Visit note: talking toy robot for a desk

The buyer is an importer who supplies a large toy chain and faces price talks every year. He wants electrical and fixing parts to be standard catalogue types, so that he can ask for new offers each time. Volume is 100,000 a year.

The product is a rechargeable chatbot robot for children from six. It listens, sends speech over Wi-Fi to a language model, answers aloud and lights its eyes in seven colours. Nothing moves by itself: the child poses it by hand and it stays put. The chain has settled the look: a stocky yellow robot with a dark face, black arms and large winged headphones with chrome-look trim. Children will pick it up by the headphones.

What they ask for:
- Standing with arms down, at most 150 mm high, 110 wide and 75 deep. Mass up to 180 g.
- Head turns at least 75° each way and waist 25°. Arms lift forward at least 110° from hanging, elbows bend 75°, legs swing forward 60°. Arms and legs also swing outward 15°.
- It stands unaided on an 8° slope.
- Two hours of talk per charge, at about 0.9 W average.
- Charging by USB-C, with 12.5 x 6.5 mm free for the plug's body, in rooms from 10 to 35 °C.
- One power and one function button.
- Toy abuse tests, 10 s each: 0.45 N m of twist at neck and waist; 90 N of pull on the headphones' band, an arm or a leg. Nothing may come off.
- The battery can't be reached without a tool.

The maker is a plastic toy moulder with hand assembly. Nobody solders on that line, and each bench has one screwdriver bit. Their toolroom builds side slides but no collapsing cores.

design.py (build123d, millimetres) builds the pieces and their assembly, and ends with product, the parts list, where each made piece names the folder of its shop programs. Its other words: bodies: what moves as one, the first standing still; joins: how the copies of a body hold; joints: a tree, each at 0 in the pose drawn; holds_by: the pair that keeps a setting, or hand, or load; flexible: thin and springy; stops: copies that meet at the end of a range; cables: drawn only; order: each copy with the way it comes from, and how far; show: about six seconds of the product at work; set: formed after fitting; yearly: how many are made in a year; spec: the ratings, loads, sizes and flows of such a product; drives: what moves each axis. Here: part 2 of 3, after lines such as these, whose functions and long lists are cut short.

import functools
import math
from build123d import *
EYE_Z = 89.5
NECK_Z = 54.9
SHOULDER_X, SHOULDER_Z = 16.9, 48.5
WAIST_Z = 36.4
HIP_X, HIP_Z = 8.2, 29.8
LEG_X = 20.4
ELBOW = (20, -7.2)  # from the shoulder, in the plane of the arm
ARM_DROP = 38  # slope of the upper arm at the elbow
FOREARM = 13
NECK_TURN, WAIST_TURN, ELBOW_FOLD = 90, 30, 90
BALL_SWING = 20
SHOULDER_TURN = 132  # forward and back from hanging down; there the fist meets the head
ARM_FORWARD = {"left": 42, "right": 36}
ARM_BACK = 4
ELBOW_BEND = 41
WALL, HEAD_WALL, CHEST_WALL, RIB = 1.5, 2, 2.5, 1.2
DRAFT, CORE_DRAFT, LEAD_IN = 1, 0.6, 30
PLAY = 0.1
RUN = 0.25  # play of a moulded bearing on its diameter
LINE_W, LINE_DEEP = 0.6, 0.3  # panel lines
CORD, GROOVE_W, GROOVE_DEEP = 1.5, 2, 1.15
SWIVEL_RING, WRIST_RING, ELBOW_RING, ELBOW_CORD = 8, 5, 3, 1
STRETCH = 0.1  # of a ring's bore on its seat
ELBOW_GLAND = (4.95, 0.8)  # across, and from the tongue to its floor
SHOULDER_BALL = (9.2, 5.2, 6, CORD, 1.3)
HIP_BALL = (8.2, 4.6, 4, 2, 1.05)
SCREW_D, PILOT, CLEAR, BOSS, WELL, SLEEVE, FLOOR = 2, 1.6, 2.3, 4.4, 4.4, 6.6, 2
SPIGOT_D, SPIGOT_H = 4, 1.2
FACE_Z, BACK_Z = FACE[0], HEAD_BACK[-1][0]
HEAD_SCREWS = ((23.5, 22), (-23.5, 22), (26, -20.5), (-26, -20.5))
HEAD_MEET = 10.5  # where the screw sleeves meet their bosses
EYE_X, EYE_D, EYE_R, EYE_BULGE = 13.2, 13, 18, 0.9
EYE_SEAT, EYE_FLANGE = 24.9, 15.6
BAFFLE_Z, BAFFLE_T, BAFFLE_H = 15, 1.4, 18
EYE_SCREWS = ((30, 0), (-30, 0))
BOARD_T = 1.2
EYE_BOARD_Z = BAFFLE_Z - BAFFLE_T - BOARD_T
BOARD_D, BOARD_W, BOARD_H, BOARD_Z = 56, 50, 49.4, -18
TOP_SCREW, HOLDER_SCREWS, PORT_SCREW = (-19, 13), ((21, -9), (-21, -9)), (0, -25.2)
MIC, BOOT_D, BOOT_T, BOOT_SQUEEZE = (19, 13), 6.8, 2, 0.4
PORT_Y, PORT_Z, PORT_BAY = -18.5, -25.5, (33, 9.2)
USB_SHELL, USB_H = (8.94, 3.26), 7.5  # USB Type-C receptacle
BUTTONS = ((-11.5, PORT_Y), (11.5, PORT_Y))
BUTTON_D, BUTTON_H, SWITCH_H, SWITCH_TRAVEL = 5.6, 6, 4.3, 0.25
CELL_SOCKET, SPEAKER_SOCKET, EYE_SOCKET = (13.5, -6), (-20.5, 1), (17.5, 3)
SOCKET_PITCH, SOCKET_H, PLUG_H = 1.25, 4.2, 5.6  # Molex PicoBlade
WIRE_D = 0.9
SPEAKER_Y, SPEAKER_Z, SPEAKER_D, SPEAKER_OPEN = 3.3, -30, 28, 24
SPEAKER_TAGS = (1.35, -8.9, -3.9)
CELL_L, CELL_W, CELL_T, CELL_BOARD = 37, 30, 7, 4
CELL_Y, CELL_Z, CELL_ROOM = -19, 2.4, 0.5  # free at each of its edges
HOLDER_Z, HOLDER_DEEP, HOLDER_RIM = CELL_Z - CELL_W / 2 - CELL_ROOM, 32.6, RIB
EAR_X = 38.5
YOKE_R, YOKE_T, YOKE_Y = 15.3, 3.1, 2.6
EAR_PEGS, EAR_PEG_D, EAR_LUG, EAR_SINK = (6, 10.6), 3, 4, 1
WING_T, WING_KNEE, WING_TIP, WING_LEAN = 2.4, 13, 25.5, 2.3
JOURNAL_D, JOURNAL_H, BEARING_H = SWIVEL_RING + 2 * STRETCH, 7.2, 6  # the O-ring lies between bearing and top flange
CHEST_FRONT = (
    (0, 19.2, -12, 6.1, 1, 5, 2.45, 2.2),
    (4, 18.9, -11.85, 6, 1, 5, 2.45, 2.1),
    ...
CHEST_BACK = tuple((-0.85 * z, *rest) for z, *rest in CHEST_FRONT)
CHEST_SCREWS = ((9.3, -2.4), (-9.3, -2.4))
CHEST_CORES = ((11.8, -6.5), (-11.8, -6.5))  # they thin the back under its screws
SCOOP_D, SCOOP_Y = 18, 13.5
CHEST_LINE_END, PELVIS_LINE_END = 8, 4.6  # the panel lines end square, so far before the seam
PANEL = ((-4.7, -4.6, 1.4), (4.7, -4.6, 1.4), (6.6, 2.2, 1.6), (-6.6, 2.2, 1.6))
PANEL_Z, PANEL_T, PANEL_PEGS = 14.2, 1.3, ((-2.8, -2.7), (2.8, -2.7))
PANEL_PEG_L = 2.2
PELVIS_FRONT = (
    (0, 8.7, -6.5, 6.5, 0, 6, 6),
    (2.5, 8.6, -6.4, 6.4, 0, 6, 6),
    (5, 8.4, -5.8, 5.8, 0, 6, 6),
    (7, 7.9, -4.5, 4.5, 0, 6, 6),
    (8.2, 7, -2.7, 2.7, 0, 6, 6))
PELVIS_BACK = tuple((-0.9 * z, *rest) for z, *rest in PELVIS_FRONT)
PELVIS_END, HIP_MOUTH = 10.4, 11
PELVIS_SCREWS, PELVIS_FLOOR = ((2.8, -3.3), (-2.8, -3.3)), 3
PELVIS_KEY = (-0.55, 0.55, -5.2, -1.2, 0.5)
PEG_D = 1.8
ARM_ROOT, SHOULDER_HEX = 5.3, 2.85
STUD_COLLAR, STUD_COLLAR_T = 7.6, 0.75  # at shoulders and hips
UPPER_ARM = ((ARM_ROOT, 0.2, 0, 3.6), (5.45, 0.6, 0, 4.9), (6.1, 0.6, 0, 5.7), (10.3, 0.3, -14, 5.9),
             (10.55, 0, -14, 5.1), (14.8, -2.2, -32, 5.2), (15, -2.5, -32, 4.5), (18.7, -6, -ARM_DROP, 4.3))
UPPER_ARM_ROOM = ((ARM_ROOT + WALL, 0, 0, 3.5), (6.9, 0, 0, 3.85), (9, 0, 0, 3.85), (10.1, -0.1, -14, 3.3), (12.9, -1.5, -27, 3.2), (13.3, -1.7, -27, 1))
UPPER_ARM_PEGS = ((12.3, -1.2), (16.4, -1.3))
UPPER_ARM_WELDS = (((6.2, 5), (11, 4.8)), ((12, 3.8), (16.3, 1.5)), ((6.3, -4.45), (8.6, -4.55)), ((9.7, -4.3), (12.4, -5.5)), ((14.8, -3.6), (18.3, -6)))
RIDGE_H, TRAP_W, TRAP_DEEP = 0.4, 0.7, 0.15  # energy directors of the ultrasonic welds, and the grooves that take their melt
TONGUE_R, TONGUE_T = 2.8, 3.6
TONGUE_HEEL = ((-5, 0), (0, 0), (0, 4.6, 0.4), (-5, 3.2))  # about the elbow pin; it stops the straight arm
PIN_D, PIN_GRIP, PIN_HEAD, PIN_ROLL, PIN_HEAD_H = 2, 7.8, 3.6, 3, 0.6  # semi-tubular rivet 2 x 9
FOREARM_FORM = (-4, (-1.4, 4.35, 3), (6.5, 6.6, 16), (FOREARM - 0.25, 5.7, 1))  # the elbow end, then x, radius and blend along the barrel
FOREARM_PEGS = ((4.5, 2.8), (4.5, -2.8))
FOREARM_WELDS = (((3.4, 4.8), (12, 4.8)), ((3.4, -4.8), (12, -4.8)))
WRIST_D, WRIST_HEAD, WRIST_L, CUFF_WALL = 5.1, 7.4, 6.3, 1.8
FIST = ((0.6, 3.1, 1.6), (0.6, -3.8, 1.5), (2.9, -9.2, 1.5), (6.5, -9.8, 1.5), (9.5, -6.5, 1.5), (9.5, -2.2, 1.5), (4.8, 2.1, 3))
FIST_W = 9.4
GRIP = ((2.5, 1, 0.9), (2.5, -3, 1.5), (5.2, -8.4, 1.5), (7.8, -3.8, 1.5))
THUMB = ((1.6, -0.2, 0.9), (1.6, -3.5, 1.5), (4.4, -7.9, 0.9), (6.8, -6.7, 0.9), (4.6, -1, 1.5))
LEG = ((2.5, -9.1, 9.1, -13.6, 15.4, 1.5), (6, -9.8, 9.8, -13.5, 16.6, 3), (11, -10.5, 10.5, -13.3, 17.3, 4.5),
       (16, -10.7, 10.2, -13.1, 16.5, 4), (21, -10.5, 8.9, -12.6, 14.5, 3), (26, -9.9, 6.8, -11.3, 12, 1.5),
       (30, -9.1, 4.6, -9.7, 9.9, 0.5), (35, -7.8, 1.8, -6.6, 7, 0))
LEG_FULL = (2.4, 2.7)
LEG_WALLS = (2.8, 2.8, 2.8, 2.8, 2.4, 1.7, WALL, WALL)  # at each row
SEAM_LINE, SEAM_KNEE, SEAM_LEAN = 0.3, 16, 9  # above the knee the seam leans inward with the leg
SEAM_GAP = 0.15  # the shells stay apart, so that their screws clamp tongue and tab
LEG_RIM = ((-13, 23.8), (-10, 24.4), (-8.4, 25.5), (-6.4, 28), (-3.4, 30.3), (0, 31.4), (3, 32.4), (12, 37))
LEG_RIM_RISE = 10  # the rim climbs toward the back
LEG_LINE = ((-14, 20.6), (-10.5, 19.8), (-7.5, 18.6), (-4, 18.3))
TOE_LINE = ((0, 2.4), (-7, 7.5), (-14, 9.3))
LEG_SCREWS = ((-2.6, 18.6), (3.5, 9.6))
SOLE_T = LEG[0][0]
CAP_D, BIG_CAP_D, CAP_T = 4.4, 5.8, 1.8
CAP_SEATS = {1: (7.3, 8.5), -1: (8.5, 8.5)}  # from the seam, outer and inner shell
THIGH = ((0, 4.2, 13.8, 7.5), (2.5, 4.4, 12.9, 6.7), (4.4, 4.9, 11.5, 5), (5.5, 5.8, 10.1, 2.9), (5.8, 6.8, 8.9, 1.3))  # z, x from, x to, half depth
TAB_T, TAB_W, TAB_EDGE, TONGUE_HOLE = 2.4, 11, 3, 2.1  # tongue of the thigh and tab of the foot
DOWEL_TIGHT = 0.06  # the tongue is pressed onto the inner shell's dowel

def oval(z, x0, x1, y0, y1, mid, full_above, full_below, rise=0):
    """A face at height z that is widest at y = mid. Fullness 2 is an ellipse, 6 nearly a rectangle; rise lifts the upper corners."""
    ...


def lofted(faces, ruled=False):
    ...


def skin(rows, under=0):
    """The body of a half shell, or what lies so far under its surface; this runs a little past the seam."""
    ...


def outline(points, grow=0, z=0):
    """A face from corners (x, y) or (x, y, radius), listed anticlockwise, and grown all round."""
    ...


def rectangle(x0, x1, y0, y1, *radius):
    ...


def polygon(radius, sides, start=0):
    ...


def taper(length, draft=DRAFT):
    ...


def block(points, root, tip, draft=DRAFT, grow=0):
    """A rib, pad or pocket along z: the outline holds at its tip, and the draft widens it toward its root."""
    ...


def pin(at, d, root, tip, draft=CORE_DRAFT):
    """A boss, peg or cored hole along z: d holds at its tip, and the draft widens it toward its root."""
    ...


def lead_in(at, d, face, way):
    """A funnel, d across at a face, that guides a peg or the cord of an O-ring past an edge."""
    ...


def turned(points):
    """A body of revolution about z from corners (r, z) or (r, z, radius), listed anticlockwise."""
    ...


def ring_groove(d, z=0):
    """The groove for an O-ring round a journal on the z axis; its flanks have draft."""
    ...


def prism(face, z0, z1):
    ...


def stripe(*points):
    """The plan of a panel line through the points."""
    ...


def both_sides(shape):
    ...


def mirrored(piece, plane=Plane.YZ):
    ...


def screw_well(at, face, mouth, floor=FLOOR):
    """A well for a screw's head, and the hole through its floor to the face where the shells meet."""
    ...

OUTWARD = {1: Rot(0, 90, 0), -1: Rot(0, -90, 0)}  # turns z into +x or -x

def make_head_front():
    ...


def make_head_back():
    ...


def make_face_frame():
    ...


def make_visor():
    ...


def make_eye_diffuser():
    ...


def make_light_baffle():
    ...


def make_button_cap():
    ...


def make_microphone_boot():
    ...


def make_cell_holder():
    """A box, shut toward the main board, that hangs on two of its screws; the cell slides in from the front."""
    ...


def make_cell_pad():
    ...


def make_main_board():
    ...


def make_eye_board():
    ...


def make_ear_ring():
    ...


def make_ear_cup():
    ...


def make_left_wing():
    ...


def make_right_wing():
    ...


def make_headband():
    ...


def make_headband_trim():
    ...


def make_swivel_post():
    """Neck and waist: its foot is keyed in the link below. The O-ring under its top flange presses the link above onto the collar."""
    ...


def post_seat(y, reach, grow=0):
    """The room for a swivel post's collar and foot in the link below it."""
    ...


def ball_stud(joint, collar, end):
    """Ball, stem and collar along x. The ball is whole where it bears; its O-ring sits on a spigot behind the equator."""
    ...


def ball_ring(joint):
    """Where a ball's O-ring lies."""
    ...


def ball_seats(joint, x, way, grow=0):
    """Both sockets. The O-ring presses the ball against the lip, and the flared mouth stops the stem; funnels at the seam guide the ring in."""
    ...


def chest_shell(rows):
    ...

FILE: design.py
def make_chest_front():
    lines = [*both_sides(stripe((17.1, -4.5), (13.3, -3.8), (8.6, -6.4), (7.8, -10.6))),
             *both_sides(stripe((8.4, 6.3), (7.2, 4.2), (5.4, 3)))]
    with BuildPart() as chest:
        add(chest_shell(CHEST_FRONT))
        add(pin((0, SCOOP_Y), SCOOP_D, 16, 3, 1.5), mode=Mode.SUBTRACT)  # collar scoop
        add([prism(line, CHEST_LINE_END, 16) - skin(CHEST_FRONT, LINE_DEEP) for line in lines], mode=Mode.SUBTRACT)
        add(block(PANEL, 16, PANEL_Z, grow=PLAY), mode=Mode.SUBTRACT)
        add([pin(at, PEG_D + PLAY, 16, 11.5, 0) for at in PANEL_PEGS], mode=Mode.SUBTRACT)
        r = SPIGOT_D / 2
        add([Pos(at) * turned([(0, -SPIGOT_H), (r - 0.3, -SPIGOT_H), (r, 0.4 - SPIGOT_H), (r, 0), (0, 0)]) for at in CHEST_SCREWS])  # they locate the back
        add([pin(at, PILOT - 0.15, -SPIGOT_H, 11.8) for at in CHEST_SCREWS], mode=Mode.SUBTRACT)
    return chest.part


def make_chest_back():
    with BuildPart() as chest:
        add(chest_shell(CHEST_BACK))
        for at in CHEST_SCREWS:
            add([pin(at, SPIGOT_D + PLAY / 2, 1, -SPIGOT_H - PLAY), *screw_well(at, 0, -15, FLOOR + SPIGOT_H)], mode=Mode.SUBTRACT)
        add([pin(at, 2.2, 1, -5) for at in CHEST_CORES], mode=Mode.SUBTRACT)
    return chest.part


def make_chest_panel():
    with BuildPart() as panel:
        loft([outline(PANEL), outline(PANEL, -0.05, PANEL_T - 0.4), outline(PANEL, -0.7, PANEL_T)], ruled=True)
        with Locations((0, -2.7, PANEL_T)):
            Box(8.4, LINE_W, 2 * LINE_DEEP, mode=Mode.SUBTRACT)
        add([pin(at, PEG_D - 0.05, 0, -PANEL_PEG_L) for at in PANEL_PEGS])
    return panel.part


def pelvis_shell(rows):
    way = math.copysign(1, rows[-1][0])
    with BuildPart() as shell:
        add(skin(rows))
        with BuildSketch():  # stepped hip bosses
            add(both_sides(outline([(7, 0), (HIP_MOUTH + 0.1, 0), (HIP_MOUTH, 3.7), (PELVIS_END, 5.15, 0.5), (9.5, 5.3), (9.4, 5.95, 0.4), (7, 6.1)])))
        revolve(axis=Axis((0, 0, 0), (way, 0, 0)), revolution_arc=180)
        add([post_seat(WAIST_Z - HIP_Z, abs(rows[-1][0]) - 1.7), *ball_seats(HIP_BALL, HIP_X, way)], mode=Mode.SUBTRACT)
    return shell.part


def make_pelvis_front():
    with BuildPart() as pelvis:
        add(pelvis_shell(PELVIS_FRONT))
        add(prism(stripe((-6.8, 6.1), (-3.8, 4.3), (0, 3.9), (3.8, 4.3), (6.8, 6.1)), PELVIS_LINE_END, 10) - skin(PELVIS_FRONT, LINE_DEEP), mode=Mode.SUBTRACT)  # line round the waist
        add(block(rectangle(*PELVIS_KEY), -1, 4.8, CORE_DRAFT), mode=Mode.SUBTRACT)
        add([pin(at, PILOT - 0.05, 0, 5.7) for at in PELVIS_SCREWS], mode=Mode.SUBTRACT)
    return pelvis.part


def make_pelvis_back():
    with BuildPart() as pelvis:
        add(pelvis_shell(PELVIS_BACK))
        loft([outline(rectangle(*PELVIS_KEY), grow, z) for grow, z in ((0.02, 0), (0, 1.6), (-0.25, 2))], ruled=True)  # the key that locates it on the front
        for at in PELVIS_SCREWS:
            add(screw_well(at, 0, -9, PELVIS_FLOOR), mode=Mode.SUBTRACT)
    return pelvis.part


# ---------------------------------------------------------------- Arms

def make_shoulder_ball():
    head = ARM_ROOT + WALL + PLAY
    with BuildPart() as stud:
        add(ball_stud(SHOULDER_BALL, ARM_ROOT - STUD_COLLAR_T, ARM_ROOT))
        with BuildSketch():  # the head that the upper arm traps
            add(outline([(head - 0.1, 0), (head + 1.7, 0), (head + 1.5, 3.45, 0.4), (head + 0.05, 3.45)]))
        revolve(axis=Axis.X)
        with BuildSketch(Plane.YZ.offset(ARM_ROOT - 0.4)):
            RegularPolygon(SHOULDER_HEX, 6)
        extrude(amount=WALL + 1.5)
        add(shoulder_core(), mode=Mode.SUBTRACT)
    return stud.part


def shoulder_core(root=-5):
    return OUTWARD[1] * turned([(0, root), (1.6 + taper(root - 0.5), root), (1.6, 0.5), (0.9, 1.6), (0.8, 6.6), (0, 6.6)])


def faceted(stations):
    return lofted([Pos(x, y) * Rot(0, 0, slope) * (Plane.YZ * outline(polygon(r, 8))) for x, y, slope, r in stations], ruled=True)


def shoulder_key(grow=0):
    return Plane.YZ * prism(outline(polygon(SHOULDER_HEX, 6), PLAY / 2 + grow), ARM_ROOT - 1, ARM_ROOT + WALL + 1)


def along_weld(line, width, high, draft):
    a, b = map(Vector, line)
    return Plane(a, x_dir=b - a, z_dir=(0, 0, 1)) * block(rectangle(0, (b - a).length, -width / 2, width / 2), 0, -high, draft)


def peg_half(link, pegs, welds):
    """The half of an arm link with two pegs and the energy directors as moulded; their tips melt into the other half's grooves until the lands meet."""
    with BuildPart() as half:
        add(link)
        add([pin(at, PEG_D - 0.35, 0, -1.8) for at in pegs])
        add([along_weld(line, 0.05, RIDGE_H, 30) for line in welds])
    return half.part


def hole_half(link, pegs, welds):
    with BuildPart() as half:
        add(link)
        mirror(about=Plane.XY, mode=Mode.REPLACE)
        for at in pegs:
            add([pin(at, PEG_D - 0.3, 0, -2.2), lead_in(at, PEG_D + PLAY, 0, -1)], mode=Mode.SUBTRACT)
        add([along_weld(line, TRAP_W, TRAP_DEEP, DRAFT) for line in welds], mode=Mode.SUBTRACT)
    return half.part


@functools.cache
def upper_arm():
    at_elbow = Pos(ELBOW) * Rot(0, 0, -ARM_DROP)
    relief = [(-2.3, 4.7), (-4.2, 2.9), (-4.6, 0), (-5.4, -2.2), (-6.3, -4.9), (3, -4.9), (3, 4.7)]
    nose = TONGUE_R - 0.25
    tongue = [(-7.5, -TONGUE_R), (nose, -TONGUE_R, TONGUE_R - 0.1), (nose, TONGUE_R, TONGUE_R - 0.1), (-7.5, TONGUE_R)]
    with BuildPart() as arm:
        add(faceted(UPPER_ARM))
        add([faceted(UPPER_ARM_ROOM) - pin(UPPER_ARM_PEGS[0], 3.2, 7, -1), shoulder_key()], mode=Mode.SUBTRACT)
        split(bisect_by=Plane.XY)
        add(at_elbow * block(relief, 5, 0), mode=Mode.SUBTRACT)  # room for the fork
        add([at_elbow * block(corners, 0, TONGUE_T / 2, grow=-0.07) for corners in (tongue, TONGUE_HEEL)])
        with Locations(ELBOW):
            Hole(PIN_D / 2 + PLAY)
    return arm.part


def make_upper_arm_peg_half():
    return peg_half(upper_arm(), UPPER_ARM_PEGS, UPPER_ARM_WELDS)


def make_upper_arm_hole_half():
    return hole_half(upper_arm(), UPPER_ARM_PEGS, UPPER_ARM_WELDS)


def forearm_body(grow=0):
    """A barrel with a round elbow end."""
    end, shoulder, belly, cuff = FOREARM_FORM
    with BuildPart() as body:
        with BuildSketch(Plane(origin=(0, 0, 0), x_dir=(1, 0, 0), z_dir=(0, 1, 0))):
            add(outline([(end, -9), (FOREARM + 0.4, -9), cuff, belly, shoulder, (end, 3.1, 2)], grow))
            split(bisect_by=Plane.ZX)
        revolve(axis=Axis.X)
    return body.part


def wrist_room(grow=0):
    bore, drum, wall = (WRIST_D + RUN) / 2 + grow, (WRIST_HEAD + RUN) / 2 + grow, FOREARM - CUFF_WALL + grow
    return OUTWARD[1] * turned([(0, 4.1 - grow), (drum, 4.3 - grow), (drum, wall - 0.1), (bore, wall), (bore, FOREARM + 1), (0, FOREARM + 1.2)])


def fork_slot():
    """Its floor stops the folded elbow. Its outer wall ends square at the pin, where the tongue's heel butts on it when the arm is straight."""
    return block([(-8, -8), (TONGUE_R, -8), (TONGUE_R, TONGUE_R), (0, TONGUE_R), (0, 5), (-8, 5)], 0, (TONGUE_T + RUN) / 2)


def elbow_gland(grow=0):
    """The recess in each cheek of the fork; it holds an O-ring by its rim and presses it on the tongue."""
    r, cheek, floor = ELBOW_GLAND[0] / 2 + grow, (TONGUE_T + RUN) / 2, TONGUE_T / 2 + ELBOW_GLAND[1] + grow
    return turned([(0, cheek - PLAY), (r + 0.25, cheek - PLAY), (r, cheek + 0.15), (r, floor), (0, floor)])


@functools.cache
def forearm():
    guards = ([(0.8, 3.8), (6, 3.7), (6.6, 9), (0, 9)], [(7.2, 3.7), (11.4, 3.1), (12.4, 4.6), (12.4, 9), (7.7, 9)])
    with BuildPart() as arm:
        add(forearm_body())
        for corners, proud in zip(guards, (0.9, 0.6)):  # elbow guard and cuff plate
            add(block(corners, -1, 8, 2) & forearm_body(proud))
        for line in (((1.6, 2.2), (6, 2.6), (11.8, 1.5)), ((2, -2.8), (7, -4.2), (11.8, -3.3))):
            add(prism(stripe(*line), 1, 8) - forearm_body(-LINE_DEEP), mode=Mode.SUBTRACT)
        split(bisect_by=Plane.XY)
        add([wrist_room() - [pin(at, 3.4, 7, -1) for at in FOREARM_PEGS], fork_slot()], mode=Mode.SUBTRACT)
        add([lead_in((FOREARM + GROOVE_W - WRIST_L, side * (WRIST_RING + STRETCH + CORD) / 2), CORD + PLAY, 0, 1) for side in (1, -1)], mode=Mode.SUBTRACT)
        add(elbow_gland(), mode=Mode.SUBTRACT)
        add(pin((0, 0), PIN_HEAD + 2 * PLAY, 7, PIN_GRIP / 2), mode=Mode.SUBTRACT)
        Hole((PIN_D + PLAY) / 2)
    return arm.part


def make_forearm_peg_half():
    return peg_half(forearm(), FOREARM_PEGS, FOREARM_WELDS)


def make_forearm_hole_half():
    return hole_half(forearm(), FOREARM_PEGS, FOREARM_WELDS)


def wrist_core(root=-WRIST_L - 1):
    return OUTWARD[1] * pin((0, 0), 1.6, root, 0.6)


def make_left_fist():
    half, neck = FIST_W / 2, -CUFF_WALL - PLAY
    with BuildPart() as fist:
        loft([outline(FIST, grow, z) for grow, z in ((-1.1, -half), (-0.1, 1.2 - half), (0, 0), (-0.1, half - 1.2), (-1.1, half))], ruled=True)
        for a, b in zip(FIST[2:5], FIST[3:6]):  # curled fingers in one, parted by creases
            a, b = Vector(a[:2]), Vector(b[:2])
            with BuildSketch(Plane(a, x_dir=(0, 0, 1), z_dir=b - a).offset(-1)):
                with GridLocations(2, 1, 3, 1):
                    RegularPolygon(0.5, 4)
            extrude(amount=(b - a).length + 2, mode=Mode.SUBTRACT)
        loft([outline(THUMB, grow, z) for grow, z in ((0.1, 3), (0, half + 0.3), (-0.7, half + 1))], ruled=True)
        add(block(GRIP, -half, half - WALL), mode=Mode.SUBTRACT)  # hollow of the fist
        with BuildSketch():  # wrist and headed peg
            add(outline([(-WRIST_L, 0), (1.5, 0), (1.2, 3.2), (0.15, 3.2), (0.05, WRIST_D / 2), (neck, WRIST_D / 2),
                         (neck - 0.1, WRIST_HEAD / 2), (0.15 - WRIST_L, WRIST_HEAD / 2, 0.4)]))
        revolve(axis=Axis.X)
        add([wrist_core(), OUTWARD[1] * ring_groove(WRIST_HEAD, GROOVE_W - WRIST_L)], mode=Mode.SUBTRACT)
    return fist.part


def make_right_fist():
    return mirrored(make_left_fist(), Plane.XY)


# ---------------------------------------------------------------- Legs

def leg_section(row, inset=0, z=None):
    height, inner, outer, front, back, mid = row
    return oval(height if z is None else z, inner + inset, outer - inset, front + inset, back - inset, mid, *LEG_FULL)


def leg_body(under=0):
    """The leg, or what lies so far under its surface: one depth, or one for each row."""
    depths = under if isinstance(under, tuple) else [under] * len(LEG)
    past = {LEG[0]: -0.1, LEG[-1]: 0.1} if under else {}
    return lofted([leg_section(row, depth, row[0] + past.get(row, 0)) for row, depth in zip(LEG, depths)])


def above_rim(drop=0):
    rise = taper(20, LEG_RIM_RISE)
    with BuildSketch(Plane.XZ.offset(20)) as rim:
        with BuildLine():
            edge = Spline(*[(x, z - rise - drop) for x, z in LEG_RIM])
            Polyline(edge @ 1, (12, 42), (-13, 40), edge @ 0)
        make_face()
    return Solid.extrude(rim.sketch.face(), (0, 40, 2 * rise))


def toe_space(grow=0):
    """What the toe cap takes from the leg shells; it falls to both sides for draft."""
    with BuildSketch(Plane.YZ) as side:
        with BuildLine():
            edge = ThreePointArc(*TOE_LINE)
            Polyline(edge @ 1, (-15, 1), (1.5, 1), edge @ 0)
        make_face()
    return lofted([Pos(x, 0, grow - taper(x)) * side.sketch.face() for x in (-12, 0, 12)], ruled=True)


def leg_side(side):
    """All that lies outside (1) or inside (-1) the leg's seam."""
    return Plane.XZ * prism(outline([(0, -30), (40 * side, -30), (40 * side, 60), (-taper(60 - SEAM_KNEE, SEAM_LEAN), 60), (0, SEAM_KNEE)][::side]), -40, 40)


@functools.cache
def leg_shell(side):
    """The outer (1) or inner (-1) shell of the left leg."""
    across = Plane.YZ  # bosses stand along x
    faces = (0, TAB_T / 2) if side > 0 else (-TAB_T, -TAB_T / 2)  # they clamp the thigh's tongue and the foot's tab
    caps = (CAP_D, CAP_D) if side > 0 else (BIG_CAP_D, CAP_D)
    dowel = (-LEG_SCREWS[0][0], LEG_SCREWS[0][1])
    with BuildPart() as room:
        add(leg_body(LEG_WALLS))
        for at, face, cap, seat in zip(LEG_SCREWS, faces, caps, CAP_SEATS[side]):
            add(across * pin(at, SLEEVE if side > 0 else BOSS, 12 * side, face), mode=Mode.SUBTRACT)
            if side < 0:
                add(across * pin(at, cap + 2 * RIB, -12, RIB - seat), mode=Mode.SUBTRACT)
        add(across * pin(dowel, BOSS if side > 0 else 3.2, 12 * side, faces[0]), mode=Mode.SUBTRACT)
    with BuildPart() as shell:
        add(leg_body())
        add(across * prism(stripe(*LEG_LINE), -12, 12) - leg_body(LINE_DEEP), mode=Mode.SUBTRACT)
        add(room.part, mode=Mode.SUBTRACT)
        add(Pos(-SEAM_GAP * (side < 0), 0) * leg_side(side), mode=Mode.INTERSECT)
        if side > 0:  # the seam shows as a line
            add(Pos(SEAM_LINE, 0) * leg_side(-1) - leg_body(LINE_DEEP + PLAY), mode=Mode.SUBTRACT)
        add([above_rim(), toe_space(PLAY)], mode=Mode.SUBTRACT)
        for at, face, cap, seat in zip(LEG_SCREWS, faces, caps, CAP_SEATS[side]):
            add(across * pin(at, cap + PLAY, 12 * side, side * seat), mode=Mode.SUBTRACT)
            if side > 0:
                add([across * pin(at, WELL - 0.45, seat + 0.1, face + FLOOR), across * pin(at, CLEAR, 4, -1, 0)], mode=Mode.SUBTRACT)
            else:
                add(across * pin(at, PILOT - 0.05, face, -seat - 0.1), mode=Mode.SUBTRACT)
        if side > 0:  # the dowel clocks the thigh and locates the shells
            add(across * pin(dowel, TONGUE_HOLE - PLAY, 0, 7), mode=Mode.SUBTRACT)
        else:
            r, nose = (TONGUE_HOLE + DOWEL_TIGHT) / 2, (TONGUE_HOLE - PLAY) / 2
            add(across * Pos(dowel) * turned([(0, faces[0]), (r, faces[0]), (r, -0.5), (nose, 0), (nose, 1.6), (nose - 0.3, 2), (0, 2)]))
    return shell.part


def make_left_leg_outer():
    return leg_shell(1)


def make_left_leg_inner():
    return leg_shell(-1)


def make_right_leg_outer():
    return mirrored(leg_shell(1))


def make_right_leg_inner():
    return mirrored(leg_shell(-1))


def make_foot():
    y, z = LEG_SCREWS[1]
    with BuildPart() as toe:
        add(leg_body())
        add(prism(outline(rectangle(-LINE_W / 2, LINE_W / 2, -15, -8)), SOLE_T + 0.3, 12) - leg_body(LINE_DEEP), mode=Mode.SUBTRACT)
        add(leg_body(LEG_WALLS), mode=Mode.SUBTRACT)
        add(toe_space(), mode=Mode.INTERSECT)
    with BuildPart() as foot:
        loft([leg_section(LEG[0], inset, height) for inset, height in ((0.1, 0), (-0.25, 0.7), (-0.3, SOLE_T - 0.7), (-0.1, SOLE_T))], ruled=True)
        add(prism(outline(rectangle(-LINE_W / 2, LINE_W / 2, -15, LEG[0][3] + 0.15)), 0, SOLE_T), mode=Mode.SUBTRACT)  # the toe's line runs on through the sole
        add(toe.part)
        add(block(rectangle(-TAB_T / 2, TAB_T / 2, y - 4, y + 4), SOLE_T, z + TAB_EDGE, CORE_DRAFT, -taper(TAB_EDGE, CORE_DRAFT)))
        add(Plane.YZ * pin((y, z), CLEAR, -3, 3, 0), mode=Mode.SUBTRACT)
        add(both_sides(block(rectangle(4.7, 6.1, 0, 4), SOLE_T, SOLE_T + 1.5)))  # ribs that centre the shells
    return foot.part


def thigh_section(row, inset=0, z=None):
    height, x0, x1, half = row
    return oval(height if z is None else z, x0 + inset, x1 - inset, inset - half, half - inset, 0, 2.7, 2.7)


def thigh_holes():
    y, z = LEG_SCREWS[0]
    return [(side * y, z - HIP_Z) for side in (1, -1)]


def hip_core(root=-4):
    return OUTWARD[1] * pin((0, 0), 1.6, root, 3.8)


def make_thigh():
    """The hip link: ball, stem, the dome that shows above the leg, and a tongue that the leg shells clamp."""
    seam, low = LEG_X - HIP_X, thigh_holes()[0][1] - TAB_EDGE
    with BuildPart() as thigh:
        loft([thigh_section(row) for row in THIGH])
        band = prism(outline(rectangle(9.6, 9.6 + LINE_W, -9, 9)), 0.5, 7)
        add(band - lofted([thigh_section(row, LINE_DEEP, row[0] * 0.97) for row in THIGH]), mode=Mode.SUBTRACT)
        loft([thigh_section(THIGH[0]), thigh_section(THIGH[0], 0.4, -6)])
        add(block(rectangle(seam - TAB_T, seam, -TAB_W / 2, TAB_W / 2), 0, low, CORE_DRAFT, -taper(TAB_EDGE, CORE_DRAFT)))
        hollow = [outline(rectangle(x, seam - TAB_T - 0.2 - taper(z + 6), -half, half, 1.2), z=z) for x, half, z in ((6.2, 4.6, -6), (6.3, 4.5, 1), (6.7, 2.4, 3.6))]
        loft(hollow, ruled=True, mode=Mode.SUBTRACT)
        add(ball_stud(HIP_BALL, THIGH[0][1] - 0.25, THIGH[0][1] + 1.5))
        add(hip_core(), mode=Mode.SUBTRACT)
        add([Plane.YZ * pin(at, TONGUE_HOLE, seam - 3, seam + 1, 0) for at in thigh_holes()], mode=Mode.SUBTRACT)
    return thigh.part


def leg_cap(d):
    with BuildPart() as cap:
        with BuildSketch(Plane.XZ):
            with BuildLine():
                rim = Polyline((0, CAP_T + 0.3), (0, 0), (d / 2 - 0.1, 0), (d / 2, 0.3), (d / 2 - 0.03, CAP_T), (d / 2 - 0.45, CAP_T), (d / 2 - 0.65, CAP_T - 0.25))
                TangentArc(rim @ 0, rim @ 1, tangent=(1, 0))
            make_face()
        revolve(axis=Axis.Z)
    return cap.part


def make_leg_cap():
    with BuildPart() as cap:
        add(leg_cap(CAP_D))
        with BuildSketch(Plane.XY.offset(CAP_T - 0.2)):  # moulded like a screw head
            Rectangle(2, LINE_W)
            Rectangle(LINE_W, 2)
        extrude(amount=1, mode=Mode.SUBTRACT)
    return cap.part


def make_knee_cap():
    return leg_cap(BIG_CAP_D)


# ---------------------------------------------------------------- Bought parts

def tapping_screw(length):
    r = SCREW_D / 2
    with BuildPart() as screw:
        with BuildSketch(Plane.XZ):
            Polygon((0, -length), (0.2, -length), (r, 1.6 - length), (r, 0), (1.9, 0), (1.9, 0.95), (1.3, 1.65), (0, 1.65), align=None)
        revolve(axis=Axis.Z)
        with BuildSketch(Plane.XY.offset(0.7)):  # cross recess
            Rectangle(2, 0.5)
            Rectangle(0.5, 2)
        extrude(amount=1, mode=Mode.SUBTRACT)
    return screw.part


def make_port_screw():
    return tapping_screw(6)


def make_short_screw():
    return tapping_screw(8)


def make_long_screw():
    return tapping_screw(10)


def make_elbow_pin():
    """A semi-tubular rivet, its end rolled over to a set height so that it doesn't pinch the fork."""
    r, half, bore = PIN_D / 2, PIN_GRIP / 2, 0.7
    with BuildPart() as rivet:
        with BuildSketch(Plane.XZ):
            with BuildLine():
                shank = Polyline((PIN_ROLL / 2, -half), (r, -half), (r, half), (PIN_HEAD / 2, half), (PIN_HEAD / 2, half + 0.15))
                TangentArc((0, half + PIN_HEAD_H), shank @ 1, tangent=(1, 0))
                Polyline((0, half + PIN_HEAD_H), (0, 0.4 - half), (bore, 0.1 - half), (bore, -half))
                SagittaArc((bore, -half), shank @ 0, -0.35)
            make_face()
        revolve(axis=Axis.Z)
    return rivet.part


def o_ring(bore, cord=CORD):
    with BuildPart() as ring:
        Torus((bore + cord) / 2, cord / 2)
    return ring.part


def make_large_o_ring():
    return o_ring(SWIVEL_RING)


def make_shoulder_o_ring():
    return o_ring(*SHOULDER_BALL[2:4])


def make_hip_o_ring():
    return o_ring(*HIP_BALL[2:4])


def make_wrist_o_ring():
    return o_ring(WRIST_RING)


def make_elbow_o_ring():
    return o_ring(ELBOW_RING, ELBOW_CORD)


def make_cell():
    """Pouch cell 703035; its protection board lies under tape at the +x end."""
    with BuildPart() as cell:
        with BuildSketch(Plane.YZ.offset(-CELL_L / 2)):
            RectangleRounded(CELL_T, CELL_W, 1.5)
        extrude(amount=CELL_L - CELL_BOARD)
        with BuildSketch(Plane.YZ.offset(CELL_L / 2)):
            RectangleRounded(CELL_T - 1, CELL_W - 1.5, 0.6)
        extrude(amount=-CELL_BOARD)
    return cell.part


def make_speaker():
    r, (pitch, tag_y, tag_z) = SPEAKER_D / 2, SPEAKER_TAGS
    with BuildPart() as speaker:
        with BuildSketch(Plane.XZ):  # magnet cup, basket, rim and gasket
            Polygon((0, -5), (6.3, -5), (6.7, -4.6), (6.7, -3.1), (11.4, -3.1), (11.7, -1.1), (r, -1.1), (r, 0),
                    (SPEAKER_OPEN / 2, 0), (SPEAKER_OPEN / 2, -0.6), (11.2, -0.6), (11, -2.6), (0, -2.6), align=None)
        revolve(axis=Axis.Z)
        with PolarLocations(-tag_y, 6):
            Hole(1.1)
        with Locations((0, tag_y, tag_z + 0.5)):
            Box(5, 3.6, 0.6)
        with Locations((pitch, tag_y, tag_z + 0.1), (-pitch, tag_y, tag_z + 0.1)):
            Cylinder(1.1, 0.2)
    return speaker.part


def make_speaker_cone():
    film = [(0, -0.8), (2.4, -1.1), (4.9, -2), (9.2, -0.6), (10.2, -0.4), (11.2, -0.6), (SPEAKER_OPEN / 2, -0.6)]
    with BuildPart() as cone:
        with BuildSketch(Plane.XZ):
            Polygon(*film, *[(r, z + 0.25) for r, z in film[::-1]], align=None)
        revolve(axis=Axis.Z)
    return cone.part


def make_switch():
    with BuildPart() as switch:
        with BuildSketch():
            Rectangle(6, 6)
        extrude(amount=3.5)
        with BuildSketch():  # terminals
            with GridLocations(1, 4.5, 1, 2):
                Rectangle(9, 0.7)
        extrude(amount=0.3)
        with Locations((0, 0, 3.5)):
            Hole(1.8, 0.8 + SWITCH_TRAVEL)
    return switch.part


def make_switch_button():
    with BuildPart() as button:
        with BuildSketch(Plane.XY.offset(2.7)):
            Circle(1.75)
        extrude(amount=SWITCH_H - 2.7)
    return button.part


def make_usb_socket():
    with BuildPart() as socket:
        with BuildSketch():
            SlotOverall(*USB_SHELL)
        extrude(amount=USB_H)
        with BuildSketch(Plane.XY.offset(USB_H)):  # mouth and tongue to USB Type-C
            SlotOverall(8.34, 2.56)
            Rectangle(6.69, 0.7, mode=Mode.SUBTRACT)
        extrude(amount=-6.2, mode=Mode.SUBTRACT)
    return socket.part


def plug_plan(poles, tight=0):
    with BuildSketch() as plan:
        Rectangle(poles * SOCKET_PITCH + 0.8 + tight, 2.2 + tight)
        with Locations((0, 1.3)):  # key
            Rectangle(1, 0.6)
    return plan.sketch


def lead_socket(poles):
    with BuildPart() as socket:
        with BuildSketch():
            Rectangle(poles * SOCKET_PITCH + 1.75, 3.2)
        extrude(amount=SOCKET_H)
        extrude(Pos(0, 0, 1.2) * plug_plan(poles), amount=SOCKET_H, mode=Mode.SUBTRACT)
    return socket.part


def lead_plug(poles):
    with BuildPart() as plug:
        extrude(Pos(0, 0, 1.2) * plug_plan(poles, tight=0.06), amount=PLUG_H - 1.2)
        with Locations((0, 0, PLUG_H - 0.4)):
            Box(poles * SOCKET_PITCH + 1.75, 2.2, 0.8)
    return plug.part


def make_two_pin_socket():
    return lead_socket(2)


def make_two_pin_plug():
    return lead_plug(2)


def make_three_pin_socket():
    return lead_socket(3)


def make_three_pin_plug():
    return lead_plug(3)


def make_four_pin_socket():
    return lead_socket(4)


def make_four_pin_plug():
    return lead_plug(4)


# ---------------------------------------------------------------- Where the links stand

SIDES = {"left": 1, "right": -1}
HEAD, CHEST, PELVIS = (Location((0, 0, z), (90, 0, 0)) for z in (EYE_Z, SHOULDER_Z, HIP_Z))
EARS = [HEAD * Pos(s * EAR_X, 0) * OUTWARD[s] for s in SIDES.values()]
SHOULDERS = [Pos(s * SHOULDER_X, 0, SHOULDER_Z) * Rot(0, 0, s * ARM_BACK) * Rot(90 - ARM_FORWARD[side], 0, 0) * Rot(0, 90 - 90 * s, 0) for side, s in SIDES.items()]
ELBOWS = [shoulder * Pos(ELBOW) * Rot(0, 0, -ARM_DROP - ELBOW_BEND) for shoulder in SHOULDERS]
WRISTS = [elbow * Pos(FOREARM, 0) for elbow in ELBOWS]
HIPS = [Pos(s * HIP_X, 0, HIP_Z) * Rot(0, 0, 90 - 90 * s) for s in SIDES.values()]
LEGS = [Pos(s * LEG_X, 0) for s in SIDES.values()]
REARWARD = Rot(0, 180, 0)
BOARD_TOP = BOARD_Z + BOARD_T
EYE_SOCKETS = [HEAD * Pos(*EYE_SOCKET, BOARD_TOP), HEAD * Pos(0, 0, EYE_BOARD_Z) * REARWARD]
SPEAKER = HEAD * Pos(0, SPEAKER_Y, SPEAKER_Z) * REARWARD * Rot(0, 0, 90)


def on_leg(s, shell, k, out):
    """On screw k of a leg, so far out from the seam in its outer (1) or inner (-1) shell."""
    return Pos(s * (LEG_X + shell * out), *LEG_SCREWS[k]) * OUTWARD[s * shell]


if __name__ == "__main__":
    eye, button_cap, ring, cup, post = make_eye_diffuser(), make_button_cap(), make_ear_ring(), make_ear_cup(), make_swivel_post()
    shoulder_ball, elbow_pin = make_shoulder_ball(), make_elbow_pin()
    upper_peg, upper_hole = make_upper_arm_peg_half(), make_upper_arm_hole_half()
    fore_peg, fore_hole = make_forearm_peg_half(), make_forearm_hole_half()
    thigh, foot, small_cap, knee_cap = make_thigh(), make_foot(), make_leg_cap(), make_knee_cap()
    large_o_ring, hip_o_ring, wrist_o_ring, elbow_o_ring = make_large_o_ring(), make_hip_o_ring(), make_wrist_o_ring(), make_elbow_o_ring()
    short_screw, long_screw, shoulder_o_ring, cell_pad = make_short_screw(), make_long_screw(), make_shoulder_o_ring(), make_cell_pad()
    switch, switch_button, socket, plug = make_switch(), make_switch_button(), make_four_pin_socket(), make_four_pin_plug()
    assembly = Compound(children=[
        PELVIS * make_pelvis_front(),  # Pelvis front-1
        PELVIS * make_pelvis_back(),  # Pelvis back-1
        *[Pos(0, 0, z) * post for z in (WAIST_Z, NECK_Z)],  # Swivel post
        CHEST * make_chest_front(),  # Chest front-1
        CHEST * make_chest_back(),  # Chest back-1
        CHEST * Pos(0, 0, PANEL_Z) * make_chest_panel(),  # Chest panel-1
        *[place * shoulder_ball for place in SHOULDERS],  # Shoulder ball
        *[place * upper_peg for place in SHOULDERS],  # Upper arm peg half
        *[place * upper_hole for place in SHOULDERS],  # Upper arm hole half
        *[place * fore_peg for place in ELBOWS],  # Forearm peg half
        *[place * fore_hole for place in ELBOWS],  # Forearm hole half
        *[place * Rot(turn, 0, 0) * elbow_pin for place, turn in zip(ELBOWS, (0, 180))],  # Elbow pin
        WRISTS[0] * make_left_fist(),  # Left fist-1
        WRISTS[1] * make_right_fist(),  # Right fist-1

        *[place * thigh for place in HIPS],  # Thigh
        *[place * ball_ring(SHOULDER_BALL) * shoulder_o_ring for place in SHOULDERS],  # Shoulder O-ring
        *[Pos(0, 0, z + (BEARING_H + JOURNAL_H) / 2) * large_o_ring for z in (WAIST_Z, NECK_Z)],  # Large O-ring
        *[place * ball_ring(HIP_BALL) * hip_o_ring for place in HIPS],  # Hip O-ring
        *[place * Pos(GROOVE_W - WRIST_L, 0) * OUTWARD[1] * wrist_o_ring for place in WRISTS],  # Wrist O-ring
        *[place * Pos(0, 0, s * (TONGUE_T + ELBOW_GLAND[1]) / 2) * elbow_o_ring for place in ELBOWS for s in (1, -1)],  # Elbow O-ring
        LEGS[0] * make_left_leg_outer(),  # Left leg outer-1
        LEGS[0] * make_left_leg_inner(),  # Left leg inner-1
        LEGS[1] * make_right_leg_outer(),  # Right leg outer-1
        LEGS[1] * make_right_leg_inner(),  # Right leg inner-1
        *[place * foot for place in LEGS],  # Foot
        *[on_leg(s, shell, k, CAP_SEATS[shell][k]) * small_cap for s in (1, -1) for shell, k in ((1, 0), (1, 1), (-1, 1))],  # Leg cap
        *[on_leg(s, -1, 0, CAP_SEATS[-1][0]) * knee_cap for s in (1, -1)],  # Knee cap
        HEAD * make_head_front(),  # Head front-1
        HEAD * make_head_back(),  # Head back-1
        HEAD * Pos(0, 0, FACE_Z) * make_face_frame(),  # Face frame-1
        HEAD * make_visor(),  # Visor-1
        *[HEAD * Rot(0, 0, turn) * Pos(EYE_X, 0, EYE_SEAT) * eye for turn in (0, 180)],  # Eye diffuser
        HEAD * Pos(0, 0, BAFFLE_Z) * make_light_baffle(),  # Light baffle-1
        HEAD * Pos(0, 0, EYE_BOARD_Z) * make_eye_board(),  # Eye board-1
        HEAD * Pos(0, 0, BOARD_Z) * make_main_board(),  # Main board-1
        HEAD * Pos(0, PORT_Y, BOARD_Z) * REARWARD * make_usb_socket(),  # USB socket-1
        *[HEAD * Pos(*at, BOARD_Z) * REARWARD * switch for at in BUTTONS],  # Switch
        *[HEAD * Pos(*at, BOARD_Z) * REARWARD * switch_button for at in BUTTONS],  # Switch button
        *[HEAD * Pos(*at, BOARD_Z - SWITCH_H) * REARWARD * button_cap for at in BUTTONS],  # Button cap
        HEAD * Pos(*SPEAKER_SOCKET, BOARD_TOP) * make_two_pin_socket(),  # Two pin socket-1
        HEAD * Pos(*SPEAKER_SOCKET, BOARD_TOP) * make_two_pin_plug(),  # Two pin plug-1
        HEAD * Pos(*CELL_SOCKET, BOARD_TOP) * make_three_pin_socket(),  # Three pin socket-1
        HEAD * Pos(*CELL_SOCKET, BOARD_TOP) * make_three_pin_plug(),  # Three pin plug-1
        *[place * socket for place in EYE_SOCKETS],  # Four pin socket
        *[place * plug for place in EYE_SOCKETS],  # Four pin plug
        HEAD * Pos(*MIC, BOARD_Z - BOOT_T + BOOT_SQUEEZE) * make_microphone_boot(),  # Microphone boot-1
        SPEAKER * make_speaker(),  # Speaker-1
        SPEAKER * make_speaker_cone(),  # Speaker cone-1
        HEAD * Pos(0, 0, HOLDER_Z) * make_cell_holder(),  # Cell holder-1
        *[HEAD * Pos(-CELL_BOARD / 2, CELL_Y + s * CELL_T / 2, CELL_Z) * Rot(-90 * s, 0, 0) * cell_pad for s in (-1, 1)],  # Cell pad
        HEAD * Pos(0, CELL_Y, CELL_Z) * make_cell(),  # Cell-1
        HEAD * make_headband(),  # Headband-1
        HEAD * make_headband_trim(),  # Headband trim-1
        *[place * ring for place in EARS],  # Ear ring
        *[place * cup for place in EARS],  # Ear cup
        EARS[0] * Pos(0, 0, YOKE_T) * make_left_wing(),  # Left wing-1
        EARS[1] * Pos(0, 0, YOKE_T) * make_right_wing(),  # Right wing-1
        HEAD * Pos(*PORT_SCREW, BOARD_TOP) * make_port_screw(),  # Port screw-1
        *[PELVIS * Pos(*at, -PELVIS_FLOOR) * REARWARD * short_screw for at in PELVIS_SCREWS],  # Short screw
        HEAD * Pos(*TOP_SCREW, BOARD_TOP) * short_screw,  # Short screw-3
        *[HEAD * Pos(*at, EYE_BOARD_Z) * REARWARD * short_screw for at in EYE_SCREWS],  # Short screw
        *[on_leg(s, 1, k, FLOOR + k * TAB_T / 2) * long_screw for s in (1, -1) for k in (0, 1)],  # Long screw
        *[CHEST * Pos(*at, -FLOOR - SPIGOT_H) * REARWARD * long_screw for at in CHEST_SCREWS],  # Long screw
        *[HEAD * Pos(*at, HEAD_MEET - FLOOR) * REARWARD * long_screw for at in HEAD_SCREWS],  # Long screw
        *[place * Pos(0, 0, YOKE_T + WING_T - EAR_SINK) * long_screw for place in EARS],  # Long screw
        *[HEAD * Pos(*at, HOLDER_Z) * long_screw for at in HOLDER_SCREWS],  # Long screw
    ])


# ---------------------------------------------------------------- The product

def copies(name, *numbers):
    return [f"{name}-{n}" for n in numbers or (1,)]


def point(place, *at):
    return [round(v, 3) for v in (place * Pos(*at or (0, 0, 0))).position]


def heading(place, *along):
    return [round(v, 5) for v in (place * Pos(*along)).position - place.position]


def put(names, source=None, travel=40):
    return {"put": [names] if isinstance(names, str) else names, **({"from": source, "travel": travel} if source else {})}


def wire(colour, *stations):
    return {"d": WIRE_D, "finish": f"{colour} plastic", "through": [["head", point(HEAD, *at), heading(HEAD, *along)] for at, along in stations]}


def pole(socket, k, poles):
    return (socket[0] + (k - (poles - 1) / 2) * SOCKET_PITCH, socket[1], BOARD_TOP + PLUG_H), (0, 0, 1)


def cell_wire(k, colour):
    """Out of the holder's mouth and back over its roof; both ends are on the head's back."""
    x, edge, bend = CELL_L / 2 - CELL_BOARD / 2 + (k - 1) * SOCKET_PITCH, CELL_Z + CELL_W / 2 - 0.75, 3.6
    turn = HOLDER_Z + HOLDER_DEEP - 1
    return wire(colour, pole(CELL_SOCKET, k, 3), ((x - 2.5, -7, -2), (0.1, -0.35, 1)), ((x, CELL_Y + 2 * bend, 12), (0, 0, 1)), ((x, CELL_Y + 2 * bend, turn), (0, 0, 1)),
                ((x, CELL_Y + bend, turn + bend), (0, -1, 0)), ((x, CELL_Y, turn), (0, 0, -1)), ((x, CELL_Y, edge), (0, 0, -1)))


def speaker_wire(k, colour):
    pitch, tag_x, tag_z = SPEAKER_TAGS
    y = SPEAKER_Y + (2 * k - 1) * pitch
    return wire(colour, pole(SPEAKER_SOCKET, k, 2), ((-24.5, y - 2, BOARD_TOP + PLUG_H + 3.5 + k), (-1, 0, 0)), ((-28.3 - k / 2, y - 1, BOARD_TOP + 4), (0, 0, -1)),
                ((-26.8, y, BOARD_Z - 1.5), (0.5, 0, -1)), ((-18, y, SPEAKER_Z + 5), (1, 0, -0.2)), ((tag_x, y, SPEAKER_Z - tag_z + WIRE_D / 2), (1, 0, 0)))


def eye_wire(k, colour):
    """About 115 long with a plug at each end, so that it reaches with the head's halves lying side by side; it lies in one loop."""
    aside = (k - 1.5) * SOCKET_PITCH
    loop = (((19, 14, -3), (-0.2, 1, 0.2)), ((2, 27, -1), (-1, 0.1, 0)), ((-16, 21, -2), (-1, -1, 0)), ((-23, 4, -4), (0, -1, 0)), ((-11, -8, -6), (1, 0, 0)))
    return wire(colour, pole(EYE_SOCKET, k, 4), *(((x, y, z + aside), along) for (x, y, z), along in loop),
                ((-aside, -1, 0), (0.2, 0.4, 1)), ((-aside, 0, EYE_BOARD_Z - PLUG_H), (0, 0, 1)))


def limb_bodies(n, side):
    title = side.title()
    return {
        f"{side} upper arm": [f"Shoulder ball-{n}", f"Upper arm peg half-{n}", f"Upper arm hole half-{n}", f"Shoulder O-ring-{n}"],
        f"{side} forearm": [f"Forearm peg half-{n}", f"Forearm hole half-{n}", f"Elbow pin-{n}", *copies("Elbow O-ring", 2 * n - 1, 2 * n)],
        f"{side} hand": [f"{title} fist-1", f"Wrist O-ring-{n}"],
        f"{side} leg": [f"Thigh-{n}", f"Hip O-ring-{n}", f"{title} leg outer-1", f"{title} leg inner-1", f"Foot-{n}", f"Knee cap-{n}",
                        *copies("Leg cap", 3 * n - 2, 3 * n - 1, 3 * n), *copies("Long screw", 2 * n - 1, 2 * n)]}


def limb_joins(n, side):
    outer, inner = f"{side.title()} leg outer-1", f"{side.title()} leg inner-1"
    lower_cheek = f"Forearm hole half-{n}" if side == "left" else f"Forearm peg half-{n}"
    # The arm halves are welded ultrasonically
    return [[f"Upper arm peg half-{n}", f"Upper arm hole half-{n}", "weld"], [f"Forearm peg half-{n}", f"Forearm hole half-{n}", "weld"],
            [f"Elbow pin-{n}", lower_cheek, "stake"], [f"Knee cap-{n}", inner, "glue"], [f"Leg cap-{3 * n}", inner, "glue"],
            [f"Leg cap-{3 * n - 2}", outer, "glue"], [f"Leg cap-{3 * n - 1}", outer, "glue"], [inner, f"Thigh-{n}", "press"]]


def limb_joints(n, side):
    # A ball swings in a cone; its tilt and lean are listed one by one
    shoulder, elbow, wrist, hip = (places[n - 1] for places in (SHOULDERS, ELBOWS, WRISTS, HIPS))
    raised = {"after": {"right shoulder.turn": 10}} if side == "right" else {}
    return [
        {"name": f"{side} shoulder", "type": "ball", "on": "chest", "moves": f"{side} upper arm", "at": point(shoulder), "axis": [-1, 0, 0],
         "range": {"tilt": [s * BALL_SWING + SIDES[side] * ARM_BACK for s in (-1, 1)], "lean": [-BALL_SWING, BALL_SWING],
                   "turn": [s * SHOULDER_TURN - ARM_FORWARD[side] for s in (-1, 1)]}, "holds_by": [f"Shoulder O-ring-{n}", "Chest back-1"]},
        {"name": f"{side} elbow", "type": "hinge", "on": f"{side} upper arm", "moves": f"{side} forearm", "at": point(elbow), "axis": heading(elbow, 0, 0, -1),
         "range": [-ELBOW_BEND, ELBOW_FOLD - ELBOW_BEND], "holds_by": [f"Elbow O-ring-{2 * n - 1}", f"Upper arm peg half-{n}"], **raised},
        {"name": f"{side} wrist", "type": "hinge", "on": f"{side} forearm", "moves": f"{side} hand", "at": point(wrist), "axis": heading(wrist, 1, 0, 0),
         "holds_by": [f"Wrist O-ring-{n}", f"Forearm peg half-{n}"]},
        {"name": f"{side} hip", "type": "ball", "on": "pelvis", "moves": f"{side} leg", "at": point(hip), "axis": [-1, 0, 0], "lifted": True,
         "range": {"tilt": [-BALL_SWING, BALL_SWING], "lean": sorted(SIDES[side] * spread for spread in (-8, BALL_SWING)), "turn": [-80, 90]},
         "holds_by": [f"Hip O-ring-{n}", "Pelvis back-1"]}]


def ringed(piece, ring, place, *axis):
    """An O-ring is fitted to its seat, which grips it, before the piece goes in."""
    return {"group": f"ringed {piece}", "steps": [put(piece), put(ring, heading(place, *axis), 15)]}


def limb_groups(n, side):
    s, title, across = SIDES[side], side.title(), heading(SHOULDERS[n - 1], 0, 0, 1)
    back = [-v for v in across]
    return [
        ringed(f"Shoulder ball-{n}", f"Shoulder O-ring-{n}", SHOULDERS[n - 1], -1, 0, 0),
        ringed(f"{title} fist-1", f"Wrist O-ring-{n}", WRISTS[n - 1], -1, 0, 0),
        ringed(f"Thigh-{n}", f"Hip O-ring-{n}", HIPS[n - 1], -1, 0, 0),
        ringed(f"Forearm peg half-{n}", f"Elbow O-ring-{2 * n - 1}", ELBOWS[n - 1], 0, 0, -1),
        ringed(f"Forearm hole half-{n}", f"Elbow O-ring-{2 * n}", ELBOWS[n - 1], 0, 0, 1),
        {"group": f"{side} arm", "steps": [
            put(f"Upper arm hole half-{n}"), put(f"@ringed Shoulder ball-{n}", across), put(f"Upper arm peg half-{n}", across),
            put(f"@ringed Forearm hole half-{n}", back), put(f"@ringed {title} fist-1", across), put(f"@ringed Forearm peg half-{n}", across),
            put(f"Elbow pin-{n}", across if s > 0 else back)]},
        {"group": f"{side} leg", "steps": [
            put(f"{title} leg inner-1"), put(f"@ringed Thigh-{n}", [s, 0, 0]), put(f"Foot-{n}", [s, 0, 0]), put(f"{title} leg outer-1", [s, 0, 0]),
            put(copies("Long screw", 2 * n - 1, 2 * n), [s, 0, 0]), put(copies("Leg cap", 3 * n - 2, 3 * n - 1), [s, 0, 0]),
            put([f"Knee cap-{n}", f"Leg cap-{3 * n}"], [-s, 0, 0])]}]


LIMBS = list(enumerate(SIDES, 1))
BEHIND, BEFORE = [0, 1, 0], [0, -1, 0]
YELLOW, BLACK = "#fbb316 plastic", "#141414 plastic"
MADE = (
    ("ABS", YELLOW, ("Head front", "Head back", "Chest front", "Chest back", "Pelvis front", "Pelvis back",
                     "Left leg outer", "Left leg inner", "Right leg outer", "Right leg inner")),
    ("ABS", BLACK, ("Headband", "Ear ring", "Light baffle", "Cell holder", "Button cap", "Chest panel", "Upper arm peg half", "Upper arm hole half",
                    "Forearm peg half", "Forearm hole half", "Left fist", "Right fist", "Foot", "Leg cap", "Knee cap")),
    ("ABS", "chrome", ("Ear cup", "Left wing", "Right wing", "Headband trim")),
    ("acetal (POM)", BLACK, ("Shoulder ball", "Thigh")),
    ("acetal (POM)", "#f08c14 plastic", ("Swivel post",)),
    ("PC", BLACK, ("Visor",)),
    ("PC", "#19a8ff plastic as lit, colourless diffusing grade", ("Eye diffuser",)),
    ("silicone", "black rubber", ("Microphone boot",)),
    ("foam", "grey foam", ("Cell pad",)),
    ("FR4", "green", ("Main board", "Eye board")))
MAIN_SOCKETS = ["Two pin socket-1", "Three pin socket-1", "Four pin socket-1"]
SPEAKER_NAME = "small loudspeaker 28 x 5, 8 ohm, 0.5 W"
SWITCH_NAME = "tactile switch 6 x 6 x 4.3, surface mount, 1.6 N"

product = {
    "name": "N4 AI chatbot toy robot",
    "yearly": 100000,
    "pieces": {
        **{name: {"folder": name.lower().replace(" ", "_"), "material": material, "finish": finish} for material, finish, names in MADE for name in names},
        "Face frame": {"folder": "face_frame", "material": "ABS", "finish": "chrome", "set": True},
        "Port screw": {"bought": "TAPPING 2x6"},
        "Short screw": {"bought": "TAPPING 2x8"},
        "Long screw": {"bought": "TAPPING 2x10"},
        # Nitrile, 70 Shore A: dry in hips and elbows, with a trace of grease in the other joints
        "Large O-ring": {"bought": "ORING 8x1.5"},
        "Shoulder O-ring": {"bought": "ORING 6x1.5"},
        "Hip O-ring": {"bought": "ORING 4x2"},
        "Wrist O-ring": {"bought": "ORING 5x1.5"},
        "Elbow O-ring": {"bought": "ORING 3x1"},
        "Elbow pin": {"bought": "semi-tubular rivet 2 x 9, oval head, steel, grips 7.8", "material": "mild steel", "finish": "blackened steel", "grams": 0.23, "set": True},
        "Cell": {"bought": "rechargeable lithium-ion pouch cell 703035, 3.7 V, 0.7 Ah, 7 x 30 x 37, with protection board, 10k NTC thermistor and three leads",
                 "material": "cell in aluminium foil", "finish": "aluminium", "grams": 13.7},
        "Speaker": {"bought": SPEAKER_NAME, "material": "zinc steel", "finish": "zinc steel", "grams": 5.3},
        "Speaker cone": {"bought": SPEAKER_NAME, "material": "polyester film", "finish": "black", "grams": 0.16, "flexible": True},
        "Switch": {"bought": SWITCH_NAME, "material": "pa6", "finish": "black plastic", "grams": 0.25},
        "Switch button": {"bought": SWITCH_NAME, "material": "pom", "finish": "grey plastic", "grams": 0.03},
        "USB socket": {"bought": "USB Type-C receptacle, vertical, 16 pins, 5 V 3 A", "material": "stainless steel", "finish": "stainless steel", "grams": 0.6},
        **{f"{count} pin {part}": {"bought": f"PicoBlade {kind}, {poles} poles, 1.25 mm, 1 A", "material": "pa6", "finish": "white plastic", "grams": 0.06}
           for count, poles in (("Two", 2), ("Three", 3), ("Four", 4)) for part, kind in (("socket", "board socket"), ("plug", "crimp plug"))}},
    "bodies": {
        "pelvis": ["Pelvis front-1", "Pelvis back-1", "Swivel post-1", "Large O-ring-1", *copies("Short screw", 1, 2)],
        "chest": ["Chest front-1", "Chest back-1", "Chest panel-1", "Swivel post-2", "Large O-ring-2", *copies("Long screw", 5, 6)],
        "head": [
            *(f"{name}-1" for name in ("Head front", "Head back", "Face frame", "Visor", "Light baffle", "Eye board", "Main board", "USB socket",
                                       "Three pin socket", "Three pin plug", "Microphone boot", "Speaker", "Speaker cone", "Cell holder", "Cell",
                                       "Two pin socket", "Two pin plug", "Port screw", "Headband", "Headband trim", "Left wing", "Right wing")),
            *(f"{name}-{n}" for name in ("Eye diffuser", "Switch", "Four pin socket", "Four pin plug", "Cell pad", "Ear ring", "Ear cup") for n in (1, 2)),
            *copies("Short screw", 3, 4, 5), *copies("Long screw", *range(7, 15))],
        "power key": ["Button cap-1", "Switch button-1"],
        "function key": ["Button cap-2", "Switch button-2"],
        **{name: body for limb in LIMBS for name, body in limb_bodies(*limb).items()}},
    "joins": [
        ["Face frame-1", "Head front-1", "stake"],  # with the visor between them
        *([f"Ear cup-{n}", f"Ear ring-{n}", "glue"] for n in (1, 2)),
        ["Chest panel-1", "Chest front-1", "glue"],
        ["Headband trim-1", "Headband-1", "glue"],
        ["Speaker-1", "Head back-1", "glue"],
        *([pad, "Cell-1", "glue"] for pad in copies("Cell pad", 1, 2)),  # self-adhesive on that face
        *([part, "Main board-1", "solder"] for part in ("USB socket-1", *MAIN_SOCKETS, *copies("Switch", 1, 2))),
        ["Four pin socket-2", "Eye board-1", "solder"],
        # The plugs hold by their spring contacts and a friction lock, and pull out by hand
        *([f"{count} pin plug-{n}", f"{count} pin socket-{n}", "press"] for count, n in (("Two", 1), ("Three", 1), ("Four", 1), ("Four", 2))),
        *(join for limb in LIMBS for join in limb_joins(*limb))],
    "joints": [
        {"name": "waist", "type": "hinge", "on": "pelvis", "moves": "chest", "at": [0, 0, WAIST_Z], "axis": [0, 0, 1],
         "range": [-WAIST_TURN, WAIST_TURN], "holds_by": ["Large O-ring-1", "Chest back-1"]},
        {"name": "neck", "type": "hinge", "on": "chest", "moves": "head", "at": [0, 0, NECK_Z], "axis": [0, 0, 1],
         "range": [-NECK_TURN, NECK_TURN], "holds_by": ["Large O-ring-2", "Head back-1"]},
        *(joint for limb in LIMBS for joint in limb_joints(*limb)),
        # A cap only lies on its switch, whose spring returns it; its float is not in the range
        *({"name": f"{key} button", "type": "slide", "on": "head", "moves": f"{key} key", "at": point(HEAD, *at, PORT_Z), "axis": BEFORE,
           "range": [0, SWITCH_TRAVEL]} for key, at in zip(("power", "function"), BUTTONS))],
    "drives": [],  # every joint is posed by hand
    "stops": [
        *({"joint": "waist", "at": s * WAIST_TURN, "between": ["Swivel post-1", "Chest front-1"]} for s in (1, -1)),
        *({"joint": "neck", "at": s * NECK_TURN, "between": ["Swivel post-2", "Head back-1"]} for s in (1, -1)),
        *({"joint": f"{side} elbow", "at": bend - ELBOW_BEND, "between": [f"Upper arm peg half-{n}", f"Forearm peg half-{n}"]}
          for n, side in LIMBS for bend in (0, ELBOW_FOLD))],
    # Rails: VBUS, 5 V 1 A from the USB-C socket, feeds VSYS and the 300 mA charger, which has a safety timer and stops outside 4 to 44 C of the cell.
    #        VBAT, 3.7 V, 0.25 A on average and 0.75 A in peaks from the protected cell, feeds VSYS when no charger is plugged in.
    #        VSYS feeds the amplifier, the 3.3 V 0.6 A regulator of the radio module and the microphone, and through a switch the eye board's step-up converter.
    #        +5V from that converter feeds the eye lamps (26 mA in blue, 75 in white) and the buffer that lifts their data to 5 V.
    # Cell: plus, thermistor and minus to J2. Loudspeaker: amplifier U4, white and blue lead from J3. Eyes: enable, supply, data and ground from J4.
    # No two sockets of the main board have the same number of poles. Microphone and both buttons sit on that board.
    # The robot has no motor, brake, encoder, fan or stop button, and no lead crosses a joint.
    "cables": [
        *(cell_wire(*lead) for lead in enumerate(("red", "yellow", "black"))),
        *(speaker_wire(*lead) for lead in enumerate(("white", "blue"))),
        *(eye_wire(*lead) for lead in enumerate(("orange", "red", "green", "black")))],
